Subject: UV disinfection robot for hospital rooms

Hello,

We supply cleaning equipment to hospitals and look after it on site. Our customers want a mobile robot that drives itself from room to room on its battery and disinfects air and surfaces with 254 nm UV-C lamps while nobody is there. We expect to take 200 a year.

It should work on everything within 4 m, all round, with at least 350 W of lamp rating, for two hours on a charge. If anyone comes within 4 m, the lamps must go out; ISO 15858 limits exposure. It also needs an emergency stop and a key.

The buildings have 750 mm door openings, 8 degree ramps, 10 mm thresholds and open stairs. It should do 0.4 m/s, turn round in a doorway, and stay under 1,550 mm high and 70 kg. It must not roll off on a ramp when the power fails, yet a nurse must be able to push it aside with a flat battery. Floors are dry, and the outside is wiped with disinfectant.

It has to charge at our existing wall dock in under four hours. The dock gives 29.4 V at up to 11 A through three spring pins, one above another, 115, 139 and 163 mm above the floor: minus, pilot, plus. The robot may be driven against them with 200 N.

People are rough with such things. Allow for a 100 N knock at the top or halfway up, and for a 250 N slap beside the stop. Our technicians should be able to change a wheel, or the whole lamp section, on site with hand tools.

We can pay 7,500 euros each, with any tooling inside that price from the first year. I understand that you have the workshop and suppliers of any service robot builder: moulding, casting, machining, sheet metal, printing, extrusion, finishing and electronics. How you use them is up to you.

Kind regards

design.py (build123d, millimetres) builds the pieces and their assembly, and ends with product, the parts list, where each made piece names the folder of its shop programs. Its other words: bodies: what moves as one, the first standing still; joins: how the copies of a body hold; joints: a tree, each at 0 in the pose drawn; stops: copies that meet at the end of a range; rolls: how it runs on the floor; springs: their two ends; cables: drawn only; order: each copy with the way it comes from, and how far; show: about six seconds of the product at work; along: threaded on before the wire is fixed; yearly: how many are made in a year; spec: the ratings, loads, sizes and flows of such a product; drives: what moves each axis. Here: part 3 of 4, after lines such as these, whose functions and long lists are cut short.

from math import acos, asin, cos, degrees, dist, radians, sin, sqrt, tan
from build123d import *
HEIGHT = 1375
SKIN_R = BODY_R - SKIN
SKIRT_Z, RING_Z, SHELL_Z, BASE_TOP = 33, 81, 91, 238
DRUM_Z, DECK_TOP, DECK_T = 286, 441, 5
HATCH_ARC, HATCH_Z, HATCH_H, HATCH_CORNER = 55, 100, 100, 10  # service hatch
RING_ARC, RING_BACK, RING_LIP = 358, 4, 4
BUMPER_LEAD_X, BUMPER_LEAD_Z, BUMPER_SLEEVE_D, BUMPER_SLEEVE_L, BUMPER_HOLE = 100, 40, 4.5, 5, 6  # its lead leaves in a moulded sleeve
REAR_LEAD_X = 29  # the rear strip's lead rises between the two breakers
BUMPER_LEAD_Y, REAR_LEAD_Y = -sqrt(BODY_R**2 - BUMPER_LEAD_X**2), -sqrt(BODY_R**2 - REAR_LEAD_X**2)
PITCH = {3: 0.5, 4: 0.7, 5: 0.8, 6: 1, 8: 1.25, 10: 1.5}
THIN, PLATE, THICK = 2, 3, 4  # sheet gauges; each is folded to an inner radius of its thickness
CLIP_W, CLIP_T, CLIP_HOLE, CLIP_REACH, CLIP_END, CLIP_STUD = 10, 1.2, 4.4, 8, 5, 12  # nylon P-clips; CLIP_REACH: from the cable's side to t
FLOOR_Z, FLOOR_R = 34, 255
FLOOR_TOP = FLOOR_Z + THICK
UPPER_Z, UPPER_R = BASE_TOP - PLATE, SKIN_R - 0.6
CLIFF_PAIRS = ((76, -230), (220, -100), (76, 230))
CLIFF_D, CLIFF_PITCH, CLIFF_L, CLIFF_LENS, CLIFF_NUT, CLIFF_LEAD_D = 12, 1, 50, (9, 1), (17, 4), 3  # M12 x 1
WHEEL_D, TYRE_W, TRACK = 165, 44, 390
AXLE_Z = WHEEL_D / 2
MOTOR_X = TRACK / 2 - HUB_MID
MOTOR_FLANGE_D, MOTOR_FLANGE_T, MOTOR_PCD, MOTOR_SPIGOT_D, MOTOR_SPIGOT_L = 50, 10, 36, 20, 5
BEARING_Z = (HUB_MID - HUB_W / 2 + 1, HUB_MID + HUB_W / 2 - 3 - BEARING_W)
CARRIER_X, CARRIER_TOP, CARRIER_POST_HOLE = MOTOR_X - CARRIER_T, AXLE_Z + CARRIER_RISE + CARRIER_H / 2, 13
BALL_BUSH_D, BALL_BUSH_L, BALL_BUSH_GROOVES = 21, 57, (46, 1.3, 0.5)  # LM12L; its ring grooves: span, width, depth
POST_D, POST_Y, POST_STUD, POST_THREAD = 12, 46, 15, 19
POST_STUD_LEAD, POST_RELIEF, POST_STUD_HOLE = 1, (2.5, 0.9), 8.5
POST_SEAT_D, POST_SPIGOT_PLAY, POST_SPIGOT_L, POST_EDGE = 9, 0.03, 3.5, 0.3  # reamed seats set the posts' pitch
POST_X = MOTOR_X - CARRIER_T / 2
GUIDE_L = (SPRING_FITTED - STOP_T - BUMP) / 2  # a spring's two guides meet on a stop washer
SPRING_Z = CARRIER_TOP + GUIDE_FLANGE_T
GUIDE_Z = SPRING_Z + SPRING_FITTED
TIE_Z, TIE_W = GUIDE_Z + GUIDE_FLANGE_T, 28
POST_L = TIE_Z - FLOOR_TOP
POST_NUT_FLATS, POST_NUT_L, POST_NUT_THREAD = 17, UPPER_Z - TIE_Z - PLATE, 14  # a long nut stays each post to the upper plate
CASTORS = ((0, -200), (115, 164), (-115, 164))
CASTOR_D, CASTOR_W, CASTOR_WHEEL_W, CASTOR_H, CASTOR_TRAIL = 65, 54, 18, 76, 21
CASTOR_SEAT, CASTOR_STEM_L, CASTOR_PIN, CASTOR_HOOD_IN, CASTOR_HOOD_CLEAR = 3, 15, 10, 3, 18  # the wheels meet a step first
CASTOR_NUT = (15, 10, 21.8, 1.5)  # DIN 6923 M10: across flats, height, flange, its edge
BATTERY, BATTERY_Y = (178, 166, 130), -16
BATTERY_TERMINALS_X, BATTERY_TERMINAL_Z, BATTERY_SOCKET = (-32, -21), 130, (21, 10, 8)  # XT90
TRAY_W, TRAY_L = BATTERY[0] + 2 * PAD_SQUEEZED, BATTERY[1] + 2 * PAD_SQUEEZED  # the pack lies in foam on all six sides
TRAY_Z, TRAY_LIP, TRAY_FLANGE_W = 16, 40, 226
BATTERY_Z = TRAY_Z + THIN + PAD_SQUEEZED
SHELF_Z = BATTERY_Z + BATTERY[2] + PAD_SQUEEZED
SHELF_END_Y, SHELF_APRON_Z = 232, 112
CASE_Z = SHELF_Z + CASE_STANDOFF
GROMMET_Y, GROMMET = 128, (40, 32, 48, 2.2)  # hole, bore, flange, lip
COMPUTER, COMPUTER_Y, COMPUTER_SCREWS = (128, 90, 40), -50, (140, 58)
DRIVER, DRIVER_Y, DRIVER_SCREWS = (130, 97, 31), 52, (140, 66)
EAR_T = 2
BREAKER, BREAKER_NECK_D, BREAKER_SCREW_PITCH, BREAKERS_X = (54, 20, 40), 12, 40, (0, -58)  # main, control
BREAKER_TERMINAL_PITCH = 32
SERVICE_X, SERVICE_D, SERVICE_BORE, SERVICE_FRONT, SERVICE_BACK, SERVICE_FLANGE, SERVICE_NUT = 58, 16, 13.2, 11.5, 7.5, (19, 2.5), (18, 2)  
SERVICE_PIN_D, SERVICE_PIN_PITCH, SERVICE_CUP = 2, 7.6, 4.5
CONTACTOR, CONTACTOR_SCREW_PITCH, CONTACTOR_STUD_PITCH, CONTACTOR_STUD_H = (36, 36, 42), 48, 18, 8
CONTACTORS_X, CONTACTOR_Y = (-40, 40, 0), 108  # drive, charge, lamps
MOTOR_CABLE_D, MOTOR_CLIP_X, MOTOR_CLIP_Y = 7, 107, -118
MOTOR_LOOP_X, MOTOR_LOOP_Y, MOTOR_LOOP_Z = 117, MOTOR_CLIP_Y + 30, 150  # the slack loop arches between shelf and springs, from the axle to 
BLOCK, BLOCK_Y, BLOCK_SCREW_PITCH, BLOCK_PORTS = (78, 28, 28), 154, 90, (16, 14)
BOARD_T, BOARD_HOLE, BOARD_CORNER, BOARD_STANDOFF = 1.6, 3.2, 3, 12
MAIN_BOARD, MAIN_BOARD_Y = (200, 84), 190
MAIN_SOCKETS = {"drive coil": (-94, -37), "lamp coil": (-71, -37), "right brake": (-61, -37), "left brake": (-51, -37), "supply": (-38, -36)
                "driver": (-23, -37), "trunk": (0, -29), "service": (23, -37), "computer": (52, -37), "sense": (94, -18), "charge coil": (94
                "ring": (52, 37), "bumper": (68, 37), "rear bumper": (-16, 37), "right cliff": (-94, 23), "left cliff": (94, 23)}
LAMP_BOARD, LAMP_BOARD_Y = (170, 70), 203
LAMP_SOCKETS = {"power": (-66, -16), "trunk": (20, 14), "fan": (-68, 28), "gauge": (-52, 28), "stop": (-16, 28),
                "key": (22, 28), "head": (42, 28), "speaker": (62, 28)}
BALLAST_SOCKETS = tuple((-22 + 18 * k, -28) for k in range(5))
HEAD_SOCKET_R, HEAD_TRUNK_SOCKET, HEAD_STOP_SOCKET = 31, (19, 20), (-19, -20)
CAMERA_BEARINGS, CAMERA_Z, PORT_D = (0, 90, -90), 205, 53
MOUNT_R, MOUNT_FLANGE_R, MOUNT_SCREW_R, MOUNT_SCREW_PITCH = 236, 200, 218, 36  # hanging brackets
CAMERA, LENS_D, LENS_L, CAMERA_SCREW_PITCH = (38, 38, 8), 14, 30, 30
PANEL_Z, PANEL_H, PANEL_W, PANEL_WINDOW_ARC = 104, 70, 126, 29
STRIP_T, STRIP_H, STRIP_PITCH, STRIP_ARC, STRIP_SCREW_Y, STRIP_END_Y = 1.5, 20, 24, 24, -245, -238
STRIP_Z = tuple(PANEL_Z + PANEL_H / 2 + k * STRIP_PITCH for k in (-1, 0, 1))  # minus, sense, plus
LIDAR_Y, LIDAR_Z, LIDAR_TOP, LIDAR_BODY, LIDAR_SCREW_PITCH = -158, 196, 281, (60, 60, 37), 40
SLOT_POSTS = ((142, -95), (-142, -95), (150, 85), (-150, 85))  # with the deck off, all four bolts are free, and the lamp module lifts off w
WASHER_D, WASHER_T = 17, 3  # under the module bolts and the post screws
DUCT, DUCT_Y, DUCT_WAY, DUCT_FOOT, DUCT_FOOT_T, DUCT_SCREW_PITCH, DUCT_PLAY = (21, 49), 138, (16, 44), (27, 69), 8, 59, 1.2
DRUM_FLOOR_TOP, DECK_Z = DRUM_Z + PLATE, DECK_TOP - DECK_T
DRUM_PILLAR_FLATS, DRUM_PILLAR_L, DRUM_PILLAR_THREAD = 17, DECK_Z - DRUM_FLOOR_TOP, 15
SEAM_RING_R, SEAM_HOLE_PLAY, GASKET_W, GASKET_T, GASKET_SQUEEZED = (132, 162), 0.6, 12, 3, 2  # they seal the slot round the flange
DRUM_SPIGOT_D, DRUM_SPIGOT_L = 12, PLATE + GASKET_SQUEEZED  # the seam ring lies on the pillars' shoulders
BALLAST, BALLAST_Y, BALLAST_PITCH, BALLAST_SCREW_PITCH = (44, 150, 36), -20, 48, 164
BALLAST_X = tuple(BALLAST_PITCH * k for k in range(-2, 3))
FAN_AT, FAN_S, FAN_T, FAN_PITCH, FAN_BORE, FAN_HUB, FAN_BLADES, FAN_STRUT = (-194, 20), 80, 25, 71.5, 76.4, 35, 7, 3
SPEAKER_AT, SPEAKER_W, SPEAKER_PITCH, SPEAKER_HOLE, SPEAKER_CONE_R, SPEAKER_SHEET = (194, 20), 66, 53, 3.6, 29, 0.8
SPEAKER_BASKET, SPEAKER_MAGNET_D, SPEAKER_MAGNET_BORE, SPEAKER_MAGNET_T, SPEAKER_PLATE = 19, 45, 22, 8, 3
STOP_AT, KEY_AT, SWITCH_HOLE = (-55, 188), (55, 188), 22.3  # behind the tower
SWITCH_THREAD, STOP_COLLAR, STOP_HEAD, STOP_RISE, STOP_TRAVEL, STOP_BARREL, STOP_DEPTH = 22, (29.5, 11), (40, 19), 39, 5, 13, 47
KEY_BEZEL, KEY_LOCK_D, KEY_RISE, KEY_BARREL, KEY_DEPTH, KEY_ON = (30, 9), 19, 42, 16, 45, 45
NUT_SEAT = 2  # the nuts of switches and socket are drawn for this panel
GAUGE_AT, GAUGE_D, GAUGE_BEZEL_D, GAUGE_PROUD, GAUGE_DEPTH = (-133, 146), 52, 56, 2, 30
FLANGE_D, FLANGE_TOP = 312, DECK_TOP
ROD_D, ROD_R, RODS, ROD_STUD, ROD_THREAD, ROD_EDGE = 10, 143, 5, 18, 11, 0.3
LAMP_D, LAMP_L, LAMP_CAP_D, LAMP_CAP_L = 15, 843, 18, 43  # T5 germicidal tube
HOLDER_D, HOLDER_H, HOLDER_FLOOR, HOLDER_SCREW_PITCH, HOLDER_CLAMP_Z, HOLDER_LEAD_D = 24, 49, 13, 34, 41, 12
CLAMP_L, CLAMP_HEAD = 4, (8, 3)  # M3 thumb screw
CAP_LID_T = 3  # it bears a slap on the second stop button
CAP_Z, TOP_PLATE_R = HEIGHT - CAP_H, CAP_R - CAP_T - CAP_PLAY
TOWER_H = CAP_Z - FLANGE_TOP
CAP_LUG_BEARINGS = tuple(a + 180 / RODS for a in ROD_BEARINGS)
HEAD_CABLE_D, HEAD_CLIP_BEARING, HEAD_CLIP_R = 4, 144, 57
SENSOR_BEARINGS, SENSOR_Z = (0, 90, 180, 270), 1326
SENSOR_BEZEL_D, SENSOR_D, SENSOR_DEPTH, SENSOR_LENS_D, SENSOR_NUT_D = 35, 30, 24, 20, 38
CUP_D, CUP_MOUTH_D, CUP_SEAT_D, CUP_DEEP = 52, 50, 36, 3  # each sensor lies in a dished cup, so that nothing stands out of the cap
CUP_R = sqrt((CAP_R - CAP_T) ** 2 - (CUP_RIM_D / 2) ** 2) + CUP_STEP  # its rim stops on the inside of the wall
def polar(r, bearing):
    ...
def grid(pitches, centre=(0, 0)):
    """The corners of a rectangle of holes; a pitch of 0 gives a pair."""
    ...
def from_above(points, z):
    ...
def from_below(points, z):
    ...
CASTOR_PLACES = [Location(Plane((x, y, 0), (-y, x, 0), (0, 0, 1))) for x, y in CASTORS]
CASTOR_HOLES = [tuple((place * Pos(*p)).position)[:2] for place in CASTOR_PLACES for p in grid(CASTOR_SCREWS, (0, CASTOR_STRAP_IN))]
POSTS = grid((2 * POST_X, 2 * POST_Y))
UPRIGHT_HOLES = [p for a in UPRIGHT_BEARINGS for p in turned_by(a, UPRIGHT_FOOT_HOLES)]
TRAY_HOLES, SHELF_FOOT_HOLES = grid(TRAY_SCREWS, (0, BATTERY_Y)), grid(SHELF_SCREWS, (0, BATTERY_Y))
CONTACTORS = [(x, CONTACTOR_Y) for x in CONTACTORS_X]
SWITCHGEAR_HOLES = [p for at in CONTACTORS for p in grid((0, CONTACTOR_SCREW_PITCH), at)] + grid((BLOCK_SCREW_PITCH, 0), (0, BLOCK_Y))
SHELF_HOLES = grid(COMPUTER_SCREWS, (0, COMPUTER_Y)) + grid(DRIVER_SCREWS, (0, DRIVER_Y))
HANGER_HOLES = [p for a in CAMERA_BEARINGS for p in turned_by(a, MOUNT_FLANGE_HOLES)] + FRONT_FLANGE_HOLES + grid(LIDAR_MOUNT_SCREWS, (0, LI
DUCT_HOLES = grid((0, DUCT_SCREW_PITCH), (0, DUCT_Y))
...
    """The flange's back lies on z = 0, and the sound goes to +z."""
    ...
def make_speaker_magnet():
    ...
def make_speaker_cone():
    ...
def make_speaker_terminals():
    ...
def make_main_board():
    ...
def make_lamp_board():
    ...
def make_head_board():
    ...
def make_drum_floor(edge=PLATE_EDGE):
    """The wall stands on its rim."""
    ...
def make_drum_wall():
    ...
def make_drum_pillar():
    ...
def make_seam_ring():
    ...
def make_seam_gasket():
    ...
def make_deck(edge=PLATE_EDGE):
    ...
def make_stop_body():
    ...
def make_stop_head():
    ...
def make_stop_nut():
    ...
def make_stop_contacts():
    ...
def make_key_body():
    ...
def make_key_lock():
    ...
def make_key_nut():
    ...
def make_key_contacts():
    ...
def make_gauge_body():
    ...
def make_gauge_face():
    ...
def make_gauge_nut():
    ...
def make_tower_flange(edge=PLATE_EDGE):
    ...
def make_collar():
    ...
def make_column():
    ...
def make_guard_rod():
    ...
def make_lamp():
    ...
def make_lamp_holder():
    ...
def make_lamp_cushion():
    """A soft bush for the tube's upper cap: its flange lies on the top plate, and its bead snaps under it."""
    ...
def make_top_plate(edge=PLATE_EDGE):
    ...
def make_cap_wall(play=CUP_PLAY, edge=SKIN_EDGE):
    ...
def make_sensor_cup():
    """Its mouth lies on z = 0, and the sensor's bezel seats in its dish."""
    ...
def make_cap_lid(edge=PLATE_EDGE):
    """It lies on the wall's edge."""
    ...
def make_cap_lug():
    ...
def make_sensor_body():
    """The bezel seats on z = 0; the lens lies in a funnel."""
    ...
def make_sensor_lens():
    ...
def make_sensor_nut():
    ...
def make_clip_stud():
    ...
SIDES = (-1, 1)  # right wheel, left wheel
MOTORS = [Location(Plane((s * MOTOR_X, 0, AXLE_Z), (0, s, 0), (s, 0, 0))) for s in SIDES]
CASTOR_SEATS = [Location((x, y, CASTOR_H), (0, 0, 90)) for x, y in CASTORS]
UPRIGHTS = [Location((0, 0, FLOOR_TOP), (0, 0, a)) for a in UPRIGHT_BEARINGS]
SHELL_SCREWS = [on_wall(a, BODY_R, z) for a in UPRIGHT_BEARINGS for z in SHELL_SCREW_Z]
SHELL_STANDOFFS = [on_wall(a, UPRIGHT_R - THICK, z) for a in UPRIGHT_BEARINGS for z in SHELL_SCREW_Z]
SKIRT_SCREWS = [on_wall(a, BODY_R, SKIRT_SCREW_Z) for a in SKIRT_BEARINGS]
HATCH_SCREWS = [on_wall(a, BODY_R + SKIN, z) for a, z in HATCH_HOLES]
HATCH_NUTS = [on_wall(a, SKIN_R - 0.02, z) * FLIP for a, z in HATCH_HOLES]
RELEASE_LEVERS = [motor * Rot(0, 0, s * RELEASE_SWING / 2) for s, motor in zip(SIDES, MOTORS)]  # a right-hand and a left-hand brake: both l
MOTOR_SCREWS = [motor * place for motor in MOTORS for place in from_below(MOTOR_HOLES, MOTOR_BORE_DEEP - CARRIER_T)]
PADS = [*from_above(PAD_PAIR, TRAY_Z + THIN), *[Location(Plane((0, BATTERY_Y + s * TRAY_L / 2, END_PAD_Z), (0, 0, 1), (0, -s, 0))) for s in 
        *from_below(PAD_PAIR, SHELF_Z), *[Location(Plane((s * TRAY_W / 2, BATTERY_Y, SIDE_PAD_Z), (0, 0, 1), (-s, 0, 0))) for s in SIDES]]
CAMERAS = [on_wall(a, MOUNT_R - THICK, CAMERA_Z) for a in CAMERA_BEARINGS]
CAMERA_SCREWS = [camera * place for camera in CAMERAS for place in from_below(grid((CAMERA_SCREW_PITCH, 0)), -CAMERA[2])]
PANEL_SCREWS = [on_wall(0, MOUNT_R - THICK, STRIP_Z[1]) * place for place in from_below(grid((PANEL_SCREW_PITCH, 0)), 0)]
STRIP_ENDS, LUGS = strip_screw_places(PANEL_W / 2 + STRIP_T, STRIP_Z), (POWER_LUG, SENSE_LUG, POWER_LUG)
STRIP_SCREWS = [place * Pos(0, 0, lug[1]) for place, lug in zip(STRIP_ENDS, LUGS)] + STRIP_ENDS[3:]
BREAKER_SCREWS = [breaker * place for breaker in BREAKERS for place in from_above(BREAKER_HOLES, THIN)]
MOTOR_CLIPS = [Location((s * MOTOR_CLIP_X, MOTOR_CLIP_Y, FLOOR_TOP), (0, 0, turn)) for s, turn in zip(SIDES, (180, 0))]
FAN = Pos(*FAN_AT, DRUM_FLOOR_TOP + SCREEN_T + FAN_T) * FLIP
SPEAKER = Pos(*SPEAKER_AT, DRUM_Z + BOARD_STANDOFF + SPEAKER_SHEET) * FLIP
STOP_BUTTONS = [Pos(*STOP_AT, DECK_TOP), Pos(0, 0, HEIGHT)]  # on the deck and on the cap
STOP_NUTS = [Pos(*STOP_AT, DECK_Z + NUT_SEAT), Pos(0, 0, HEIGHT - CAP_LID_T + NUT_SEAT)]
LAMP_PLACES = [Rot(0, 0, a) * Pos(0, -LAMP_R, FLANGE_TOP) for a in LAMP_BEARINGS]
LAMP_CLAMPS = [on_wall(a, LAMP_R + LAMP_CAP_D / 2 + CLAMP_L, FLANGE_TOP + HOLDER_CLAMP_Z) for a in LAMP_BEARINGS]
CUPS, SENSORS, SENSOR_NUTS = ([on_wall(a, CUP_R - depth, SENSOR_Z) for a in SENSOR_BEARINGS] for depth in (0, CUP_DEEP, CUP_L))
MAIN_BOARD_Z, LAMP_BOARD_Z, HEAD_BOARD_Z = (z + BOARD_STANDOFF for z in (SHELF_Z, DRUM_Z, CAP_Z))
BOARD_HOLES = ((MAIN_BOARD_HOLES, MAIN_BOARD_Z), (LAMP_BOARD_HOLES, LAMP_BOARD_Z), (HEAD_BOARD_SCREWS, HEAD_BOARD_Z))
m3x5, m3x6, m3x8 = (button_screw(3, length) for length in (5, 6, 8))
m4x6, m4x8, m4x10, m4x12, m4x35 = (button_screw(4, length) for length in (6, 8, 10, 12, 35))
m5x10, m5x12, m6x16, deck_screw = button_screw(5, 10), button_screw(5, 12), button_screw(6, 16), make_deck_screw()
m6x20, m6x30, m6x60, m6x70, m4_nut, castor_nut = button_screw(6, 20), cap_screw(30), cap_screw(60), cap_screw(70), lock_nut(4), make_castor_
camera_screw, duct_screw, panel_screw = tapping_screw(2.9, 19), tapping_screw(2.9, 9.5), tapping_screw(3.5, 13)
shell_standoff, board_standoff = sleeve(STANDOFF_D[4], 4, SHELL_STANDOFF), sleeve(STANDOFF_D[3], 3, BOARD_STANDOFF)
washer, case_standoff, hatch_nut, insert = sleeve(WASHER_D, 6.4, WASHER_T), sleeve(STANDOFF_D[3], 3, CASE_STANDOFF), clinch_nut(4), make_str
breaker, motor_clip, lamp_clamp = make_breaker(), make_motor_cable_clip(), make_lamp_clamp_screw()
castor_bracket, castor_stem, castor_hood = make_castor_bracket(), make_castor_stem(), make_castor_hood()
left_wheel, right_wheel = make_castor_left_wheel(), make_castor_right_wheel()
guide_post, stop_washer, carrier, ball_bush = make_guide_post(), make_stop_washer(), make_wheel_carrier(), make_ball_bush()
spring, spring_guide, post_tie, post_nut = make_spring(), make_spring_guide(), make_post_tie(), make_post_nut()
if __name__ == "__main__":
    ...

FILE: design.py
    stator, winding, encoder, bearing, back_iron = make_motor_stator(), make_motor_winding(), make_motor_encoder(), make_motor_bearing(), make_motor_back_iron()
    rotor, magnets, tyre, brake, brake_disc = make_motor_rotor(), make_motor_magnets(), make_motor_tyre(), make_motor_brake(), make_motor_brake_disc()
    motor_block, brake_lever, cliff_sensor, cliff_nut = make_motor_block(), make_motor_brake_lever(), make_cliff_sensor(), make_cliff_nut()
    pad, contactor, base_pillar, upright = make_battery_pad(), make_contactor(), make_base_pillar(), make_upright()
    side_mount, housing, camera, camera_lens = make_side_mount(), make_camera_housing(), make_camera(), make_camera_lens()

    strip, power_lug, slot_post, drum_pillar, ballast = make_charging_strip(), make_power_lug(), make_slot_post(), make_drum_pillar(), make_ballast()
    rod, lamp, holder, cushion, cap_lug = make_guard_rod(), make_lamp(), make_lamp_holder(), make_lamp_cushion(), make_cap_lug()
    sensor_cup, sensor_body, sensor_lens, sensor_nut = make_sensor_cup(), make_sensor_body(), make_sensor_lens(), make_sensor_nut()
    stop_body, stop_head, stop_nut, stop_contacts = make_stop_body(), make_stop_head(), make_stop_nut(), make_stop_contacts()

    assembly = Compound(children=[
        Pos(0, 0, FLOOR_Z) * make_floor_plate(),  # Floor plate-1
        *[place * cliff_sensor for place in from_above(CLIFF_HOLES, FLOOR_Z)],  # Cliff sensor
        *[place * cliff_nut for place in from_above(CLIFF_HOLES, FLOOR_TOP)],  # Cliff sensor nut
        Pos(0, 0, SKIRT_Z) * make_skirt(),  # Skirt-1
        Pos(0, 0, SKIRT_Z) * make_rear_skirt(),  # Rear skirt-1
        *[place * m4x6 for place in SKIRT_SCREWS],  # Skirt screw
        Pos(0, 0, RING_Z) * make_light_ring(),  # LED light ring-1
        Pos(0, 0, SKIRT_Z) * make_bumper(),  # Bumper strip-1
        Pos(0, 0, SKIRT_Z) * Rot(0, 0, 180) * make_rear_bumper(),  # Rear bumper strip-1
        *[Pos(0, 0, FLOOR_TOP) * place * castor_bracket for place in CASTOR_PLACES],  # Castor bracket
        *[place * m4x8 for place in from_above(CASTOR_HOLES, FLOOR_TOP + THICK)],  # Castor screw
        *[place * castor_stem for place in CASTOR_SEATS],  # Castor stem
        *[place * castor_hood for place in CASTOR_SEATS],  # Castor hood
        *[place * left_wheel for place in CASTOR_SEATS],  # Castor left wheel
        *[place * right_wheel for place in CASTOR_SEATS],  # Castor right wheel
        *[place * castor_nut for place in from_above(CASTORS, CASTOR_H + THICK)],  # Castor nut
        *[place * guide_post for place in from_above(POSTS, FLOOR_TOP)],  # Guide post
        *[place * washer for place in from_below(POSTS, FLOOR_Z)],  # Post washer
        *[place * m6x20 for place in from_below(POSTS, FLOOR_Z - WASHER_T)],  # Post screw
        *[place * stop_washer for z in (FLOOR_TOP, SPRING_Z + GUIDE_L) for place in from_above(POSTS, z)],  # Stop washer
        *[place * carrier for place in MOTORS],  # Wheel carrier
        *[place * ball_bush for place in from_above(POSTS, CARRIER_TOP - BALL_BUSH_L)],  # Ball bush
        *[place * motor_block for place in MOTORS],  # Motor block
        *[motor * place * m6x60 for motor in MOTORS for place in FORK_SCREWS],  # Fork screw
        *[place * stator for place in MOTORS],  # Hub motor stator
        *[place * winding for place in MOTORS],  # Hub motor winding
        *[place * encoder for place in MOTORS],  # Hub motor encoder
        *[place * Pos(0, 0, z) * bearing for place in MOTORS for z in BEARING_Z],  # Hub motor bearing
        *[place * rotor for place in MOTORS],  # Hub motor rotor
        *[place * back_iron for place in MOTORS],  # Hub motor back iron
        *[place * magnets for place in MOTORS],  # Hub motor magnets
        *[place * brake for place in MOTORS],  # Hub motor brake
        *[place * brake_disc for place in MOTORS],  # Hub motor brake disc
        *[place * brake_lever for place in RELEASE_LEVERS],  # Hub motor brake lever
        *[place * tyre for place in MOTORS],  # Tyre
        *[place * m6x30 for place in MOTOR_SCREWS],  # Motor screw
        *[place * spring for place in from_above(POSTS, SPRING_Z)],  # Spring
        *[place * spring_guide for place in from_below(POSTS, SPRING_Z) + from_above(POSTS, GUIDE_Z)],  # Spring guide
        *[Pos(s * POST_X, 0, TIE_Z) * post_tie for s in SIDES],  # Post tie
        *[place * post_nut for place in from_above(POSTS, TIE_Z + PLATE)],  # Post nut
        *[place * contactor for place in from_above(CONTACTORS, FLOOR_TOP)],  # Contactor
        Pos(0, BLOCK_Y, FLOOR_TOP) * make_distribution_block(),  # Distribution block-1
        *[place * m4x6 for place in from_above(SWITCHGEAR_HOLES, FLOOR_TOP + EAR_T)],  # Switchgear screw
        Pos(0, BATTERY_Y, TRAY_Z) * make_battery_tray(),  # Battery tray-1
        *[place * m4x6 for place in from_below(TRAY_HOLES, FLOOR_Z - THIN)],  # Tray screw
        *[place * pad for place in PADS],  # Battery pad
        Pos(0, BATTERY_Y, BATTERY_Z) * make_battery(),  # Battery-1
        Pos(0, 0, SHELF_Z) * make_shelf(),  # Shelf-1
        *[place * m4x6 for place in from_above(SHELF_FOOT_HOLES, FLOOR_TOP + THIN)],  # Shelf screw
        Pos(0, GROMMET_Y, SHELF_Z) * make_grommet(),  # Grommet-1
        *[place * motor_clip for place in MOTOR_CLIPS],  # Motor cable clip
        *[place * m4x8 for place in from_above(MOTOR_CLIP_HOLES, FLOOR_TOP + 2 * CLIP_T)],  # Clip screw
        BREAKERS[0] * breaker,  # Main breaker-1
        BREAKERS[1] * breaker,  # Control breaker-1
        *[place * m3x8 for place in BREAKER_SCREWS],  # Breaker screw
        SERVICE * make_service_shell(),  # Service socket shell-1
        SERVICE * make_service_insert(),  # Service socket insert-1
        SERVICE * make_service_pins(),  # Service socket pins-1
        SERVICE * make_service_nut(),  # Service socket nut-1
        Pos(0, COMPUTER_Y, CASE_Z) * make_computer(),  # Computer-1
        Pos(0, DRIVER_Y, CASE_Z) * make_motor_driver(),  # Motor driver-1
        *[place * case_standoff for place in from_above(SHELF_HOLES, SHELF_Z)],  # Case standoff
        *[place * m3x6 for place in from_above(SHELF_HOLES, CASE_Z + EAR_T)],  # Case screw
        *[place * board_standoff for points, z in BOARD_HOLES for place in from_above(points, z - BOARD_STANDOFF)],  # Board standoff
        *[place * m3x6 for points, z in BOARD_HOLES for place in from_above(points, z + BOARD_T)],  # Board screw
        Pos(0, MAIN_BOARD_Y, MAIN_BOARD_Z) * make_main_board(),  # Main board-1
        *[place * base_pillar for place in from_above(SLOT_POSTS, FLOOR_TOP)],  # Base pillar
        *[place * m6x16 for place in from_below(SLOT_POSTS, FLOOR_Z)],  # Base pillar screw
        *[place * upright for place in UPRIGHTS],  # Upright
        *[place * shell_standoff for place in SHELL_STANDOFFS],  # Shell standoff
        *[place * m4x8 for place in from_below(UPRIGHT_HOLES, FLOOR_Z)],  # Upright foot screw
        Pos(0, 0, UPPER_Z) * make_upper_plate(),  # Upper plate-1
        *[place * m4x8 for place in from_above(UPRIGHT_HOLES, BASE_TOP)],  # Upper plate screw
        *[place * m5x12 for place in from_above(POSTS, BASE_TOP)],  # Post head screw
        Pos(0, 0, UPPER_Z) * make_front_mount(),  # Front mount-1
        *[Location((0, 0, UPPER_Z), (0, 0, a)) * side_mount for a in CAMERA_BEARINGS[1:]],  # Side mount
        *[place * Pos(0, 0, THICK) * housing for place in CAMERAS],  # Camera housing
        *[place * camera for place in CAMERAS],  # Camera
        *[place * camera_lens for place in CAMERAS],  # Camera lens
        *[place * camera_screw for place in CAMERA_SCREWS],  # Camera screw
        Pos(0, 0, PANEL_Z) * make_charging_block(),  # Charging block-1
        *[place * panel_screw for place in PANEL_SCREWS],  # Block screw
        *[Pos(0, 0, z) * strip for z in STRIP_Z],  # Charging strip
        *[place * insert for place in strip_screw_places(PANEL_W / 2, STRIP_Z)],  # Strip insert
        *[STRIP_ENDS[k] * power_lug for k in (0, 2)],  # Power lug
        STRIP_ENDS[1] * make_sense_lug(),  # Sense lug-1
        *[place * m5x10 for place in STRIP_SCREWS],  # Strip screw
        Pos(0, LIDAR_Y, UPPER_Z) * make_lidar_mount(),  # Lidar mount-1
        Pos(0, LIDAR_Y, LIDAR_Z) * make_lidar_body(),  # Lidar body-1
        Pos(0, LIDAR_Y, LIDAR_Z) * make_lidar_window(),  # Lidar window-1
        *[place * m3x8 for place in from_below(grid((LIDAR_SCREW_PITCH, 0), (0, LIDAR_Y)), LIDAR_Z - PLATE)],  # Lidar screw
        *[place * m3x6 for place in from_above(HANGER_HOLES, BASE_TOP)],  # Mount screw
        Pos(0, DUCT_Y, UPPER_Z) * make_cable_duct(),  # Cable duct-1
        *[place * duct_screw for place in from_above(DUCT_HOLES, BASE_TOP)],  # Duct screw
        Pos(DUCT_WAY[0] / 2, DUCT_Y, BASE_TOP + 4) * make_antenna(),  # Antenna-1
        Pos(0, 0, SHELL_Z) * make_front_shell(),  # Front shell-1
        Pos(0, 0, SHELL_Z) * make_rear_shell(),  # Rear shell-1
        *[place * m4x8 for place in SHELL_SCREWS],  # Shell screw
        Pos(0, 0, HATCH_Z) * make_hatch(),  # Hatch-1
        *[place * hatch_nut for place in HATCH_NUTS],  # Hatch nut
        *[place * m4x6 for place in HATCH_SCREWS],  # Hatch screw
        *[place * slot_post for place in from_above(SLOT_POSTS, BASE_TOP)],  # Slot post
        Pos(0, 0, DRUM_Z) * make_drum_floor(),  # Drum floor-1
        Pos(0, 0, DRUM_FLOOR_TOP) * make_drum_wall(),  # Drum wall-1
        *[place * washer for place in from_above(SLOT_POSTS, DRUM_FLOOR_TOP)],  # Module washer
        *[place * m6x70 for place in from_above(SLOT_POSTS, DRUM_FLOOR_TOP + WASHER_T)],  # Module bolt
        *[place * drum_pillar for place in from_above(ROD_HOLES + DECK_HOLES, DRUM_FLOOR_TOP)],  # Drum pillar
        *[place * m6x16 for place in from_below(ROD_HOLES + DECK_HOLES, DRUM_Z)],  # Drum pillar screw
        *[Pos(x, BALLAST_Y, DRUM_FLOOR_TOP) * ballast for x in BALLAST_X],  # Ballast
        *[place * m3x5 for place in from_above(BALLAST_HOLES, DRUM_FLOOR_TOP + EAR_T)],  # Ballast screw
        Pos(*FAN_AT, DRUM_FLOOR_TOP) * make_dust_screen(),  # Dust screen-1
        FAN * make_fan_frame(),  # Fan frame-1
        FAN * make_fan_rotor(),  # Fan rotor-1
        *[place * m4x35 for place in from_below(FAN_HOLES, DRUM_Z)],  # Fan screw
        *[place * m4_nut for place in from_above(FAN_HOLES, FAN.position.Z)],  # Fan nut
        *[place * board_standoff for place in from_above(SPEAKER_HOLES, DRUM_Z)],  # Speaker standoff
        SPEAKER * make_speaker_frame(),  # Speaker frame-1
        SPEAKER * make_speaker_magnet(),  # Speaker magnet-1
        SPEAKER * make_speaker_cone(),  # Speaker cone-1
        SPEAKER * make_speaker_terminals(),  # Speaker terminals-1
        *[place * m3x6 for place in from_above(SPEAKER_HOLES, SPEAKER.position.Z)],  # Speaker screw
        Pos(0, LAMP_BOARD_Y, LAMP_BOARD_Z) * make_lamp_board(),  # Lamp board-1
        Pos(0, 0, DECK_Z - DRUM_SPIGOT_L) * make_seam_ring(),  # Seam ring-1
        Pos(0, 0, DECK_Z - GASKET_SQUEEZED) * make_seam_gasket(),  # Seam gasket-1
        Pos(0, 0, DECK_Z) * make_deck(),  # Deck-1
        *[place * deck_screw for place in from_above(DECK_HOLES, DECK_TOP)],  # Deck screw
        *[place * stop_body for place in STOP_BUTTONS],  # Emergency stop body
        *[place * stop_head for place in STOP_BUTTONS],  # Emergency stop head
        *[place * stop_nut for place in STOP_NUTS],  # Emergency stop nut
        *[place * stop_contacts for place in STOP_BUTTONS],  # Emergency stop contacts
        Pos(*KEY_AT, DECK_TOP) * make_key_body(),  # Key switch body-1
        Location((*KEY_AT, DECK_TOP), (0, 0, KEY_ON)) * make_key_lock(),  # Key switch lock-1
        Pos(*KEY_AT, DECK_Z + NUT_SEAT) * make_key_nut(),  # Key switch nut-1
        Pos(*KEY_AT, DECK_TOP) * make_key_contacts(),  # Key switch contacts-1
        Pos(*GAUGE_AT, DECK_TOP) * make_gauge_body(),  # Battery gauge body-1
        Pos(*GAUGE_AT, DECK_TOP) * make_gauge_face(),  # Battery gauge face-1
        Pos(*GAUGE_AT, DECK_Z) * make_gauge_nut(),  # Battery gauge nut-1
        Pos(0, 0, DECK_Z) * make_tower_flange(),  # Tower flange-1
        Pos(0, 0, FLANGE_TOP) * make_column(),  # Column-1
        *[place * m6x16 for place in from_below(COLUMN_HOLES, DECK_Z)],  # Column foot screw
        *[place * holder for place in LAMP_PLACES],  # Lamp holder
        *[place * m3x8 for place in from_above(HOLDER_HOLES, FLANGE_TOP + 3)],  # Holder screw
        Pos(0, 0, FLANGE_TOP) * make_collar(),  # Collar-1
        *[place * m4x12 for place in from_below(COLLAR_HOLES, DECK_Z)],  # Collar screw
        *[place * rod for place in from_above(ROD_HOLES, FLANGE_TOP)],  # Guard rod
        Pos(0, 0, CAP_Z) * make_top_plate(),  # Top plate-1
        *[place * m5x12 for place in from_above(ROD_HOLES, CAP_Z + PLATE)],  # Rod screw
        *[place * m6x16 for place in from_above(COLUMN_HOLES, CAP_Z + PLATE)],  # Column head screw
        *[place * cushion for place in from_above(LAMP_HOLES, CAP_Z)],  # Lamp cushion
        HEAD_CLIP * make_head_cable_clip(),  # Head cable clip-1
        HEAD_CLIP_STUD * Pos(0, 0, -PLATE) * make_clip_stud(),  # Clip stud-1
        HEAD_CLIP_STUD * Pos(0, 0, 2 * CLIP_T) * m4_nut,  # Clip nut-1
        Pos(0, 0, HEAD_BOARD_Z) * make_head_board(),  # Head board-1
        *[place * Pos(0, 0, HOLDER_FLOOR) * lamp for place in LAMP_PLACES],  # UV lamp
        *[place * lamp_clamp for place in LAMP_CLAMPS],  # Lamp clamp screw
        Pos(0, 0, CAP_Z) * make_cap_wall(),  # Cap wall-1
        Pos(0, 0, HEIGHT - CAP_LID_T) * make_cap_lid(),  # Cap lid-1
        *[Location((0, 0, CAP_Z + PLATE), (0, 0, a)) * cap_lug for a in CAP_LUG_BEARINGS],  # Cap lug
        *[place * m4x10 for place in from_below(CAP_HOLES, CAP_Z)],  # Cap screw
        *[place * sensor_cup for place in CUPS],  # Sensor cup
        *[place * sensor_body for place in SENSORS],  # Person sensor body
        *[place * sensor_lens for place in SENSORS],  # Person sensor lens
        *[place * sensor_nut for place in SENSOR_NUTS],  # Person sensor nut
    ])


# ================================================================ wiring; plugs and the ties of the looms are left out
def lead(d, colour, *corners, first_on=None):
    """A cable along straight runs, bent to 3.4 diameters at each corner. first_on: the body that carries its first bend."""
    points = [Vector(p) for p in corners]
    ways = [(b - a).normalized() for a, b in zip(points, points[1:])]
    through = [(points[0], ways[0])]
    for corner, before, after in zip(points[1:], ways, ways[1:]):
        run = 3.4 * d * tan(acos(before.dot(after)) / 2)
        through += [(corner - before * run, before), (corner + after * run, after)]
    through.append((points[-1], ways[-1]))
    return {"d": d, "finish": f"{colour} plastic",
            "through": [[first_on if first_on and k < 3 else "chassis", list(p), list(way)] for k, (p, way) in enumerate(through)]}


def above(point, z):
    return (point[0], point[1], z)


def arch(d, colour, start, end, z):
    """A cable that rises from one socket to the height z and drops into another."""
    return lead(d, colour, start, above(start, z), above(end, z), end)


def main_socket(name):
    return (MAIN_SOCKETS[name][0], MAIN_BOARD_Y + MAIN_SOCKETS[name][1], MAIN_BOARD_Z + BOARD_T)


def lamp_socket(at):
    return (at[0], LAMP_BOARD_Y + at[1], LAMP_BOARD_Z + BOARD_T)


def block_port(way, pole):
    """way: -2 to 2 along the block; pole: -1 the plus row, 1 the minus row."""
    return (way * BLOCK_PORTS[0], BLOCK_Y + pole * BLOCK_PORTS[1] / 2, FLOOR_TOP + BLOCK[2])


def stud(contactor, end):
    return (CONTACTORS_X[contactor], CONTACTOR_Y + end * CONTACTOR_STUD_PITCH / 2, FLOOR_TOP + CONTACTOR[2] + CONTACTOR_STUD_H)


def down_to(socket, z):
    return above(socket, z), socket


def up_from(socket, z):
    return socket, above(socket, z)

def base_cables():
    battery_face, breaker_face = BATTERY_Y + BATTERY[1] / 2 - BATTERY_SOCKET[2], SHELF_END_Y - THIN - BREAKER[2]
    plus_x, minus_x = BATTERY_TERMINALS_X
    (main_in, main_out), (control_out, control_in) = ((x - BREAKER_TERMINAL_PITCH / 2, x + BREAKER_TERMINAL_PITCH / 2) for x in BREAKERS_X)
    z, driver_z, computer_z = BATTERY_TERMINAL_Z, CASE_Z + DRIVER[2] - 3, CASE_Z + COMPUTER[2]
    driver_y, computer_front, lane = DRIVER_Y + 36, COMPUTER_Y - COMPUTER[1] / 2, TRAY_W / 2 + 14
    supply = Vector(main_socket("supply"))
    supply_plus, supply_minus = (tuple(supply + (x, 0)) for x in (-2, 2))

    def from_strip(k, height):
        width, _, length, barrel = LUGS[k]
        x, y = PANEL_W / 2 + STRIP_T + barrel / 2, STRIP_SCREW_Y + length - width / 2
        return (x, y, STRIP_Z[k]), (x, y + 30, STRIP_Z[k]), (lane, computer_front - 30, height)

    def from_coil(k, name, x, height):
        face = CONTACTOR_Y - CONTACTOR[1] / 2
        return lead(3, "orange", (CONTACTORS_X[k], face, height), (CONTACTORS_X[k], face - 12, height), *up_from((x, face - 12, height), 198), *down_to(main_socket(name), 198))

    cables = [
        lead(5, "red", (plus_x, battery_face, z), (plus_x, 84, z), (-66, 120, 143), (main_in, 172, z), (main_in, breaker_face, z)),  # slack to pull the plug
        lead(5, "red", (main_out, breaker_face, z), *down_to(block_port(1, -1), z)),
        lead(5, "black", (minus_x, battery_face, z), (minus_x, 132, z), *down_to(block_port(-1, 1), 100)),
        arch(4, "red", block_port(-2, -1), stud(0, 1), 104),
        lead(4, "red", *up_from(stud(0, -1), 114), (-8, GROMMET_Y - 7, 114), (-8, GROMMET_Y - 7, 207), *down_to((-8, driver_y, driver_z), 207)),
        lead(4, "black", *up_from(block_port(1, 1), 96), (26, 138, 96), (9, GROMMET_Y - 7, 96), (9, GROMMET_Y - 7, 207), *down_to((9, driver_y, driver_z), 207)),
        arch(4, "red", block_port(0, -1), stud(2, 1), 104),
        lead(4, "red", *from_strip(2, 140), (lane, stud(1, -1)[1], 140), *down_to(stud(1, -1), 140)),
        arch(4, "red", stud(1, 1), block_port(2, -1), 104),
        lead(4, "black", *from_strip(0, 114), (lane, 135, 114), *down_to(block_port(2, 1), 114)),
        lead(2, "blue", *from_strip(1, 127), (lane, 182, 127), (lane, 182, 188), *down_to(main_socket("sense"), 188)),
        lead(3, "red", *up_from(block_port(-1, -1), 86), (control_in, 160, 86), (control_in, 160, z), (control_in, breaker_face, z)),
        lead(3, "red", (control_out, breaker_face, z), (control_out, 166, z), (-106, 166, z), (-106, 166, 208), *down_to(supply_plus, 208)),
        lead(3, "black", *up_from(block_port(-2, 1), 100), (-110, 194, 100), (-110, 194, 218), *down_to(supply_minus, 218)),
        lead(3, "red", (SERVICE_X, SHELF_END_Y - THIN - SERVICE_BACK - SERVICE_CUP, z), (SERVICE_X, 194, z), (112, 194, z), (112, 194, 212), *down_to(main_socket("service"), 212)),
        from_coil(0, "drive coil", -100, 64), from_coil(1, "charge coil", 98, 64), from_coil(2, "lamp coil", -94, 74),
        arch(4, "violet", (-32, driver_y, driver_z), main_socket("driver"), 203),
        arch(5, "grey", (30, COMPUTER_Y + 35, computer_z), main_socket("computer"), 221),
        lead(4, "black", (0, LIDAR_Y + LIDAR_BODY[1] / 2, 204), (0, -119, 204), (0, -104, 186), (0, computer_front, 186)),
        lead(3, "black", *up_from((0, THICK + 4 - MOUNT_R, CAMERA_Z - CAMERA[1] / 2), 168), (0, computer_front, 168)),
        lead(1.5, "black", *up_from((DUCT_WAY[0] / 2 - 1.2, DUCT_Y, BASE_TOP + 4), 220), (18, 100, 220), *down_to((18, COMPUTER_Y + 35, computer_z), 220)),
        lead(3, "white", (10, SKIN_R - RING_BACK, 86), (10, 246, 86), (36, 246, 86), (36, 246, 192), *down_to(main_socket("ring"), 192)),
        lead(3, "yellow", (BUMPER_LEAD_X, BUMPER_LEAD_Y + BUMPER_SLEEVE_L, BUMPER_LEAD_Z), *up_from((BUMPER_LEAD_X, -222, BUMPER_LEAD_Z), 107),
             *up_from((BUMPER_LEAD_X, 60, 107), 204), *down_to(main_socket("bumper"), 204)),
        lead(3, "yellow", (-REAR_LEAD_X, -REAR_LEAD_Y - BUMPER_SLEEVE_L, BUMPER_LEAD_Z), *up_from((-REAR_LEAD_X, 247, BUMPER_LEAD_Z), 190),
             *down_to(main_socket("rear bumper"), 190)),
    ]
    for s, side, brake_z in zip(SIDES, ("right", "left"), (201, 213)):
        loop_x, clip_x, clip_z = s * MOTOR_LOOP_X, s * MOTOR_CLIP_X, FLOOR_TOP + CLIP_T + MOTOR_CABLE_D / 2
        front, flank, rear = ((s * x, y, FLOOR_Z + CLIFF_L) for x, y in CLIFF_PAIRS)
        pins = [tuple(Vector(main_socket(f"{side} cliff")) + (0, y)) for y in (-5, 0, 5)]  # the three leads of a side share one plug
        inner, outer, low, high = s * 118, s * 124, 98, 190
        cables += [
            lead(CLIFF_LEAD_D, "grey", *up_from(front, high), (inner, -190, high), (inner, pins[0][1], high), *down_to(pins[0], high)),
            lead(CLIFF_LEAD_D, "grey", *up_from(flank, high), (outer, -122, high), (outer, pins[1][1], high), *down_to(pins[1], high)),
            lead(CLIFF_LEAD_D, "grey", *up_from(rear, low), *up_from((outer, pins[2][1], low), high), *down_to(pins[2], high)),
            # The slack loop lets the wheel right out of its well; a plug in it comes down with the wheel.
            lead(MOTOR_CABLE_D, "black", (s * (MOTOR_X - MOTOR_SPIGOT_L), 0, AXLE_Z), *up_from((loop_x, 0, AXLE_Z), MOTOR_LOOP_Z),
                 (loop_x, MOTOR_LOOP_Y, MOTOR_LOOP_Z), (clip_x, MOTOR_LOOP_Y, clip_z),
                 *up_from((clip_x, MOTOR_CLIP_Y - 32, clip_z), 215), *down_to((s * 50, DRIVER_Y, driver_z), 215), first_on=f"{side} carrier"),
            arch(2.5, "brown", (s * 50, DRIVER_Y + 14, driver_z), main_socket(f"{side} brake"), brake_z),  # the brake's cores go on from the motor's plug
            lead(3, "black", (s * (MOUNT_R - THICK - CAMERA[2]), 0, CAMERA_Z), (s * 100, 0, CAMERA_Z), (s * 100, COMPUTER_Y, 182), (s * COMPUTER[0] / 2, COMPUTER_Y, 182)),
        ]
    return cables


def module_cables():
    socket = {name: lamp_socket(at) for name, at in LAMP_SOCKETS.items()}
    ballast_z, head_z = DRUM_FLOOR_TOP + BALLAST[2], HEAD_BOARD_Z + BOARD_T
    power_y, signal_y = DUCT_Y - 6, DUCT_Y + 10
    power_minus, power_plus = (above(p, socket["power"][2]) for p in grid((7.2, 0), socket["power"]))  # XT60
    clip_z, past_clip = CAP_Z + PLATE + CLIP_T + HEAD_CABLE_D / 2, polar(HEAD_CLIP_R + 21, HEAD_CLIP_BEARING)

    def from_deck(d, colour, at, depth, name, *loop):
        """The loop lets the deck rise 200 before its plugs are pulled."""
        return lead(d, colour, *up_from((*at, DECK_TOP - depth), DECK_TOP - depth - 20), *loop, *down_to(socket[name], 335))

    def from_sensor(a):
        """The loop lets the cap rise clear before its plugs are pulled."""
        loop = [above(polar(r, a + turn), SENSOR_Z) for r, turn in ((CUP_R - CUP_DEEP - SENSOR_DEPTH, 0), (105, 0), (105, 60), (70, 90))]
        return lead(3, "white", *loop, *down_to(above(polar(HEAD_SOCKET_R, a + 90), head_z), SENSOR_Z))

    cables = [
        lead(4, "red", *up_from(stud(2, -1), 122), (-2.5, power_y, 122), (-2.5, power_y, 362), *down_to(power_plus, 362)),
        lead(4, "black", *up_from(block_port(0, 1), 114), (2.5, power_y, 114), (2.5, power_y, 370), *down_to(power_minus, 370)),
        lead(8, "grey", *up_from(main_socket("trunk"), 186), (0, signal_y, 224), (0, signal_y, 354), *down_to(socket["trunk"], 354)),
        lead(HEAD_CABLE_D, "white", *up_from(socket["head"], 386), (0, 0, 386), (0, 0, clip_z), *up_from(above(past_clip, clip_z), head_z + 26),
             *down_to((*HEAD_TRUNK_SOCKET, head_z), head_z + 26)),
        lead(3, "yellow", *up_from((0, 0, HEIGHT - STOP_DEPTH), head_z + 22), (-62, -20, head_z + 22), (-54, -66, head_z + 22),
             *down_to((*HEAD_STOP_SOCKET, head_z), head_z + 22)),  # slack to lift the cap
        from_deck(4, "yellow", STOP_AT, STOP_DEPTH, "stop", (-165, 165, 372), (-150, 205, 358)),
        from_deck(3, "grey", KEY_AT, KEY_DEPTH, "key", (165, 165, 372), (150, 195, 358)),
        from_deck(3, "green", GAUGE_AT, GAUGE_DEPTH, "gauge", (-190, 50, 386), (-160, 40, 368)),
        lead(2.5, "red", (FAN_AT[0], FAN_AT[1] + FAN_S / 2, FAN.position.Z - 2), (FAN_AT[0], 85, FAN.position.Z - 2), *down_to(socket["fan"], 330)),
        arch(2.5, "red", (SPEAKER_AT[0] - 3, SPEAKER_AT[1] + 28, SPEAKER.position.Z + SPEAKER_BASKET + 1.5), socket["speaker"], 340),
    ]
    cables += [arch(4, "grey", lamp_socket(at), (x, BALLAST_Y + 65, ballast_z), 344) for at, x in zip(BALLAST_SOCKETS, BALLAST_X)]
    outlets = [(x + dx, BALLAST_Y, ballast_z) for x in BALLAST_X for dx in (-10, 10)]
    cables += [lead(4, "white", *up_from(outlet, 350), *down_to((*at, FLANGE_TOP), 410)) for outlet, at in zip(outlets, sorted(LAMP_HOLES))]
    return cables + [from_sensor(a) for a in SENSOR_BEARINGS]


# ================================================================ pieces, joins and order
def made(name, material, finish, **more):
    return {name: {"folder": name.lower().replace(" ", "_"), "material": material, "finish": finish, **more}}


def bought(name, what, material, finish, grams, **more):
    return {name: {"bought": what, "material": material, "finish": finish, "grams": grams, **more}}


def standard(what, *names, **more):
    return {name: {"bought": what, **more} for name in names}


def threads(male, d, pitch, z0, z1, points=((0, 0),)):
    return [{"male": male, "d": d, "pitch": pitch, "from": [x, y, z0], "to": [x, y, z1]} for x, y in points]


def copies(name, count, first=1):
    return [f"{name}-{k}" for k in range(first, first + count)]


def put(names, way=(0, 0, 1), travel=40):
    return {"put": [names] if isinstance(names, str) else list(names), "from": list(way), "travel": travel}


def under(names, travel=40):
    return put(names, (0, 0, -1), travel)


def along(names, places, travel=30, way=1):
    """One step for each copy, which comes in along the z of its place."""
    return [put(name, Plane(place).z_dir * way, travel) for name, place in zip(names, places)]


def group(name, steps, way=(0, 0, 1), travel=250):
    return [{"group": name, "steps": steps}, put(f"@{name}", way, travel)]


def motor_parts(k):
    fixed = [f"Hub motor {part}-{k}" for part in ("stator", "winding", "encoder", "brake")] + copies("Hub motor bearing", 2, 2 * k - 1)
    return fixed, [f"Hub motor {part}-{k}" for part in ("rotor", "back iron", "magnets", "brake disc")] + [f"Tyre-{k}"]


def carrier_unit(k):
    return group(f"carrier {k}", [{"put": [f"Wheel carrier-{k}"]}, put(copies("Ball bush", 2, 2 * k - 1), travel=70)])


def wheel_unit(k):
    """It goes up into the closed base, and comes out the same way for a new tyre."""
    return [*group(f"wheel {k}", [
        {"put": [f"Motor block-{k}"]}, put([*sum(motor_parts(k), []), f"Hub motor brake lever-{k}"], (SIDES[k - 1], 0, 0)),
        put(copies("Motor screw", 4, 4 * k - 3), (-SIDES[k - 1], 0, 0))], (0, 0, -1), WHEEL_D), under(copies("Fork screw", 2, 2 * k - 1), 100)]


def camera_unit(k, mount, more=()):
    out = Plane(CAMERAS[k - 1]).z_dir
    return group(f"camera {k}", [
        {"put": [mount]}, put([f"Camera-{k}", f"Camera lens-{k}"], -out), put(f"Camera housing-{k}", out),
        put(copies("Camera screw", 2, 2 * k - 1), -out), *more], (0, 0, -1), 60)


def panel_unit(name, front, behind, copy=1):
    return [put([f"{name} {part}-{copy}" for part in front], travel=50), *(under(f"{name} {part}-{copy}") for part in behind)]


STEEL, SHEET, ALLOY, ALLOY_SHEET, STAINLESS = "mild steel S235", "steel DC01", "aluminium 6061-T6", "aluminium 5052-H32", "stainless steel 304"
WHITE, ZINC, BLACK = "white paint", "zinc steel", "black plastic"
HUB_MOTOR = ("hub motor 6.5 inch, brushless, 24 V 62 W, 5 Nm, 180 rpm, Hall sensors, 4096-count encoder and spring-applied brake 8 Nm, 12 V 9 W, "
             "with hand release lever and lever switch")
CLIFF_SENSOR = "photoelectric sensor M12 x 50 with lock nut, background suppression at 60 mm, 1 ms, PNP light-on, 12 V 0.2 W"
CASTOR = "twin-wheel castor 65, open wheels, M10 x 15, 50 kg"
USB_CAMERA = "USB camera module 38 x 38 with M12 lens, 5 V 1 W"
LIDAR = "2D lidar scanner 270 deg, 25 m, 12 V 3 W"
AXIAL_FAN = "axial fan 80 x 80 x 25, ribbed, 12 V 2 W, 64 m3/h"
LOUDSPEAKER = "full-range loudspeaker 66 x 66 x 33, 8 ohm, 5 W"
STOP_BUTTON = "emergency stop button 22 mm, 40 mm head, twist release, 2 NC"
KEY_SWITCH = "panel key switch 22 mm, 3 positions, maintained, 2 NO"  # run, off, push
SERVICE_SOCKET = "GX aviation connector, 16 mm panel socket, 2 pins, 125 V, 7 A"
GAUGE = "round battery gauge 52 mm, 24 V 0.3 W"
PERSON_SENSOR = "person sensor M30, passive infrared and 60 GHz presence radar, 110 deg, 5 m, 12 V"

PIECES = {
    **made("Floor plate", STEEL, "black paint"),
    **made("Castor bracket", STEEL, ZINC),
    **made("Guide post", "hardened shaft steel", "ground steel", threads=threads(True, 8, PITCH[8], POST_L + POST_RELIEF[0], POST_L + POST_STUD)
           + threads(False, 6, PITCH[6], -POST_SPIGOT_L, POST_THREAD - POST_SPIGOT_L)),
    **made("Stop washer", "rubber", "black rubber"),
    **made("Wheel carrier", ALLOY, "aluminium"),
    **made("Spring", "spring steel", "blackened steel"),
    **made("Spring guide", "acetal (POM)", "white plastic"),
    **made("Post tie", STEEL, ZINC),
    **made("Battery tray", SHEET, "black paint"),
    **made("Battery pad", "foam", "black foam"),
    **made("Shelf", SHEET, ZINC),
    **made("Base pillar", ALLOY, "aluminium"),
    **made("Upright", STEEL, ZINC),
    **made("Upper plate", STEEL, WHITE),
    **made("Front mount", STEEL, ZINC),
    **made("Side mount", STEEL, ZINC),
    **made("Lidar mount", STEEL, ZINC),
    **made("Camera housing", "acetal (POM)", BLACK),
    **made("Charging block", "ASA", "dark grey plastic"),
    **made("Charging strip", "copper", "nickel"),
    **made("Cable duct", "ASA", BLACK),
    **made("Skirt", SHEET, WHITE),
    **made("Front shell", SHEET, WHITE),
    **made("Rear shell", SHEET, WHITE),
    **made("Hatch", SHEET, WHITE),
    **made("Slot post", "free-cutting steel 11SMnPb30", "blackened steel"),
    **made("Drum floor", STEEL, WHITE),
    **made("Drum wall", SHEET, WHITE),
    **made("Drum pillar", ALLOY, "aluminium", threads=threads(False, 6, PITCH[6], DRUM_PILLAR_L, DRUM_PILLAR_L - DRUM_PILLAR_THREAD)
           + threads(False, 6, PITCH[6], 0, DRUM_PILLAR_THREAD)),
    **made("Deck", ALLOY_SHEET, WHITE),
    **made("Tower flange", ALLOY_SHEET, "polished aluminium"),
    **made("Collar", ALLOY, WHITE),
    **made("Column", "aluminium 6063-T6", "polished aluminium"),
    **made("Guard rod", STAINLESS, "polished stainless steel", threads=threads(True, 6, PITCH[6], 0, -ROD_STUD) + threads(False, 5, PITCH[5], TOWER_H, TOWER_H - ROD_THREAD)),
    **made("Top plate", ALLOY_SHEET, "aluminium"),
    **made("Cap wall", ALLOY_SHEET, WHITE),
    **made("Cap lid", ALLOY_SHEET, WHITE),
    **made("Cap lug", ALLOY_SHEET, WHITE),
    **made("Main board", "FR4", "green plastic"),
    **made("Lamp board", "FR4", "green plastic"),
    **made("Head board", "FR4", "green plastic"),
    **made("Rear skirt", SHEET, WHITE),
    **made("Post nut", ALLOY, "aluminium", threads=threads(False, 8, PITCH[8], 0, POST_NUT_THREAD) + threads(False, 5, PITCH[5], POST_NUT_L, POST_NUT_L - POST_NUT_THREAD)),
    **made("Seam ring", ALLOY_SHEET, "aluminium"),
    **made("Motor block", ALLOY, "aluminium"),
    **made("Sensor cup", ALLOY, WHITE),
    **bought("Hub motor stator", HUB_MOTOR, "steel", "steel", 740, threads=threads(False, 6, PITCH[6], 0, MOTOR_FLANGE_T, MOTOR_HOLES)),
    **bought("Hub motor winding", HUB_MOTOR, "copper", "copper", 250),
    **bought("Hub motor encoder", HUB_MOTOR, "FR4", "green plastic", 10),
    **bought("Hub motor bearing", HUB_MOTOR, "steel", "steel", 45),
    **bought("Hub motor rotor", HUB_MOTOR, "aluminium", "black paint", 420),
    **bought("Hub motor back iron", HUB_MOTOR, "steel", "steel", 260),
    **bought("Hub motor brake", HUB_MOTOR, "steel", "blackened steel", 640),
    **bought("Hub motor brake lever", HUB_MOTOR, "steel", "blackened steel", 40),
    **bought("Hub motor brake disc", HUB_MOTOR, "friction lining on steel", "dark grey plastic", 35),
    **bought("Hub motor magnets", HUB_MOTOR, "neodymium", "nickel", 170),
    **bought("Tyre", HUB_MOTOR, "rubber", "black rubber", 420),
    **bought("Castor stem", CASTOR, "zinc steel", ZINC, 32, threads=threads(True, 10, PITCH[10], 0, CASTOR_STEM_L)),
    **bought("Castor hood", CASTOR, "pa6", BLACK, 42),
    **bought("Castor left wheel", CASTOR, "pa6", BLACK, 36),
    **bought("Castor right wheel", CASTOR, "pa6", BLACK, 36),
    **bought("Ball bush", "linear ball bush 12 x 21 x 57, long, 657 N", "bearing steel", "ground steel", 80),
    **bought("Battery", "lithium-ion battery 7S10P of 21700 cells, 25.2 V 48 Ah, with protection board, thermistor and XT90 socket", "lithium-ion cells in PVC", "blue plastic", 6000),
    **bought("Main breaker", "DC circuit breaker 40 A 48 V, panel mount", "pa6", BLACK, 60, threads=threads(False, 3, PITCH[3], 0, -8, BREAKER_HOLES)),
    **bought("Control breaker", "DC circuit breaker 5 A 48 V, panel mount", "pa6", BLACK, 55, threads=threads(False, 3, PITCH[3], 0, -8, BREAKER_HOLES)),
    **bought("Contactor", "sealed DC contactor 40 A 48 V, 1 NO, coil 9 to 36 V 2 W", "pa6", BLACK, 90),
    **bought("Service socket shell", SERVICE_SOCKET, "zinc alloy, nickel plated", "nickel", 9.6, threads=threads(True, SERVICE_D, 1, 0, SERVICE_FRONT)),
    **bought("Service socket insert", SERVICE_SOCKET, "phenolic", BLACK, 1.2),
    **bought("Service socket pins", SERVICE_SOCKET, "brass, silver plated", "brass", 0.91),
    **bought("Service socket nut", SERVICE_SOCKET, "brass, nickel plated", "nickel", 1.4, threads=threads(False, SERVICE_D, 1, NUT_SEAT, NUT_SEAT + SERVICE_NUT[1])),
    **bought("Distribution block", "distribution terminal block, 2 poles x 5 ways, 63 A", "pa6", "grey plastic", 90),
    **bought("Motor driver", "two-channel hub servo driver 24 V (20 to 48 V), 15 A a channel, CAN, forward and reverse limit inputs", "aluminium", "dark grey paint", 430),
    **bought("Computer", "fanless navigation computer 12 V 15 W with Wi-Fi, 4G, Bluetooth and remote power button", "aluminium", "aluminium", 550),
    **bought("Antenna", "adhesive flat antenna, Wi-Fi and 4G", "FR4", BLACK, 2),
    **bought("Grommet", "rubber grommet for a 40 mm hole, 40 x 32, 2 mm panel", "rubber", "black rubber", 6.9, flexible=True),
    **bought("Camera", USB_CAMERA, "ABS", BLACK, 14),
    **bought("Camera lens", USB_CAMERA, "glass", "#14202c plastic", 7),
    **bought("Lidar body", LIDAR, "aluminium", "black paint", 160, threads=threads(False, 3, PITCH[3], 0, 8, grid((LIDAR_SCREW_PITCH, 0)))),
    **bought("Lidar window", LIDAR, "PC", BLACK, 50),
    **bought("Cliff sensor", CLIFF_SENSOR, "brass, nickel plated", "nickel", 22, threads=threads(True, CLIFF_D, CLIFF_PITCH, 0, CLIFF_L)),
    **bought("Cliff sensor nut", CLIFF_SENSOR, "brass, nickel plated", "nickel", 4.5, threads=threads(False, CLIFF_D, CLIFF_PITCH, 0, CLIFF_NUT[1])),
    **bought("Power lug", "crimp cable lug 4 mm2, M5", "tinned copper", "tin", 1.5),
    **bought("Sense lug", "crimp ring terminal M5, 0.5-1.5 mm2", "tinned copper", "tin", 0.8),
    **bought("Motor cable clip", "nylon P-clip 7 mm, 10 wide, M4, black", "pa6", BLACK, 0.7),
    **bought("Head cable clip", "nylon P-clip 4 mm, 10 wide, M4, black", "pa6", BLACK, 0.55),
    **bought("LED light ring", "flexible LED light strip with T-section diffuser, 12 V 10 W", "PVC", "#9fd0ff plastic", 170),
    **standard("contact safety edge 10 x 8 with 8k2 end resistor, self-adhesive", "Bumper strip", "Rear bumper strip",
               material="rubber EPDM", finish="light grey rubber", grams=55),
    **bought("Seam gasket", "closed-cell foam tape 12 x 3, self-adhesive", "foam", "black foam", 5),
    **bought("Ballast", "twin electronic ballast 2 x 41 W, 24 V DC input (20 to 30 V)", "aluminium", "aluminium", 400),
    **bought("Fan frame", AXIAL_FAN, "pbt, glass-filled", BLACK, 45),
    **bought("Fan rotor", AXIAL_FAN, "pbt, glass-filled", "dark grey plastic", 30),
    **bought("Dust screen", "mesh dust screen for an 80 mm fan", "aluminium", "aluminium", 8),
    **bought("Speaker frame", LOUDSPEAKER, "zinc steel", ZINC, 88),
    **bought("Speaker magnet", LOUDSPEAKER, "hard ferrite", "black ferrite", 47),
    **bought("Speaker cone", LOUDSPEAKER, "paper", "black paper", 2.2, flexible=True),
    **bought("Speaker terminals", LOUDSPEAKER, "tinned brass on fibre board", "tin", 0.5),
    **bought("Emergency stop body", STOP_BUTTON, "pa6", "yellow plastic", 14, threads=threads(True, SWITCH_THREAD, 1.5, -STOP_BARREL, -0.5)),
    **bought("Emergency stop head", STOP_BUTTON, "pa6", "red plastic", 14),
    **bought("Emergency stop nut", STOP_BUTTON, "pa6", "grey plastic", 4, threads=threads(False, SWITCH_THREAD, 1.5, -NUT_SEAT, -NUT_SEAT - 6)),
    **bought("Emergency stop contacts", STOP_BUTTON, "pa6", "grey plastic", 28),
    **bought("Key switch body", KEY_SWITCH, "pa6", BLACK, 12, threads=threads(True, SWITCH_THREAD, 1.5, -2, -KEY_BARREL)),
    **bought("Key switch lock", KEY_SWITCH, "zinc alloy", "chrome", 24),
    **bought("Key switch nut", KEY_SWITCH, "pa6", "grey plastic", 2.5, threads=threads(False, SWITCH_THREAD, 1.5, -NUT_SEAT, -NUT_SEAT - 5)),
    **bought("Key switch contacts", KEY_SWITCH, "pa6", "grey plastic", 30),
    **bought("Battery gauge body", GAUGE, "pa6", "light grey plastic", 45, threads=threads(True, GAUGE_D, 2, -GAUGE_DEPTH, -1)),
    **bought("Battery gauge face", GAUGE, "PC", "#38d060 plastic", 3),
    **bought("Battery gauge nut", GAUGE, "pa6", BLACK, 6, threads=threads(False, GAUGE_D, 2, 0, -8)),
    **bought("UV lamp", "germicidal quartz tube lamp T5 15 x 843, 41 W, 254 nm, ozone-free, 4 pins", "quartz glass", "#b8f6ff plastic", 110),
    **bought("Lamp holder", "ceramic lamp holder G10q with sleeve and M3 insert, 2 A 600 V", "ceramic", "white plastic", 32,
             threads=[{"male": False, "d": 3, "pitch": PITCH[3], "from": [0, -HOLDER_D / 2, HOLDER_CLAMP_Z], "to": [0, -LAMP_CAP_D / 2, HOLDER_CLAMP_Z]}]),
    **bought("Lamp clamp screw", "thumb screw M3 x 4, head 8 x 3, black PEEK", "PEEK", BLACK, 0.2, threads=threads(True, 3, PITCH[3], 0, -CLAMP_L)),
    **bought("Lamp cushion", "silicone snap bush 25 x 18 for a 3 mm panel", "silicone", "white rubber", 3, flexible=True),
    **bought("Person sensor body", PERSON_SENSOR, "ABS", "dark grey plastic", 18, threads=threads(True, SENSOR_D, 1.5, -SENSOR_DEPTH, 0)),
    **bought("Person sensor lens", PERSON_SENSOR, "HDPE", "white plastic", 1),
    **bought("Person sensor nut", PERSON_SENSOR, "ABS", BLACK, 2, threads=threads(False, SENSOR_D, 1.5, 0, -5)),
    **standard("thick washer DIN7349 M6, 17 x 3, zinc steel", "Module washer", "Post washer", material="mild steel", finish=ZINC, grams=4.6),
    **bought("Castor nut", "serrated flange nut M10, class 8, zinc plated, DIN 6923", "steel, class 8", ZINC, 13, threads=threads(False, 10, PITCH[10], 0, CASTOR_NUT[1])),
    **standard("ISO7380 M3x5", "Ballast screw"),
    **standard("ISO7380 M3x6", "Board screw", "Mount screw", "Speaker screw", "Case screw"),
    **standard("ISO7380 M3x8", "Breaker screw", "Lidar screw", "Holder screw"),
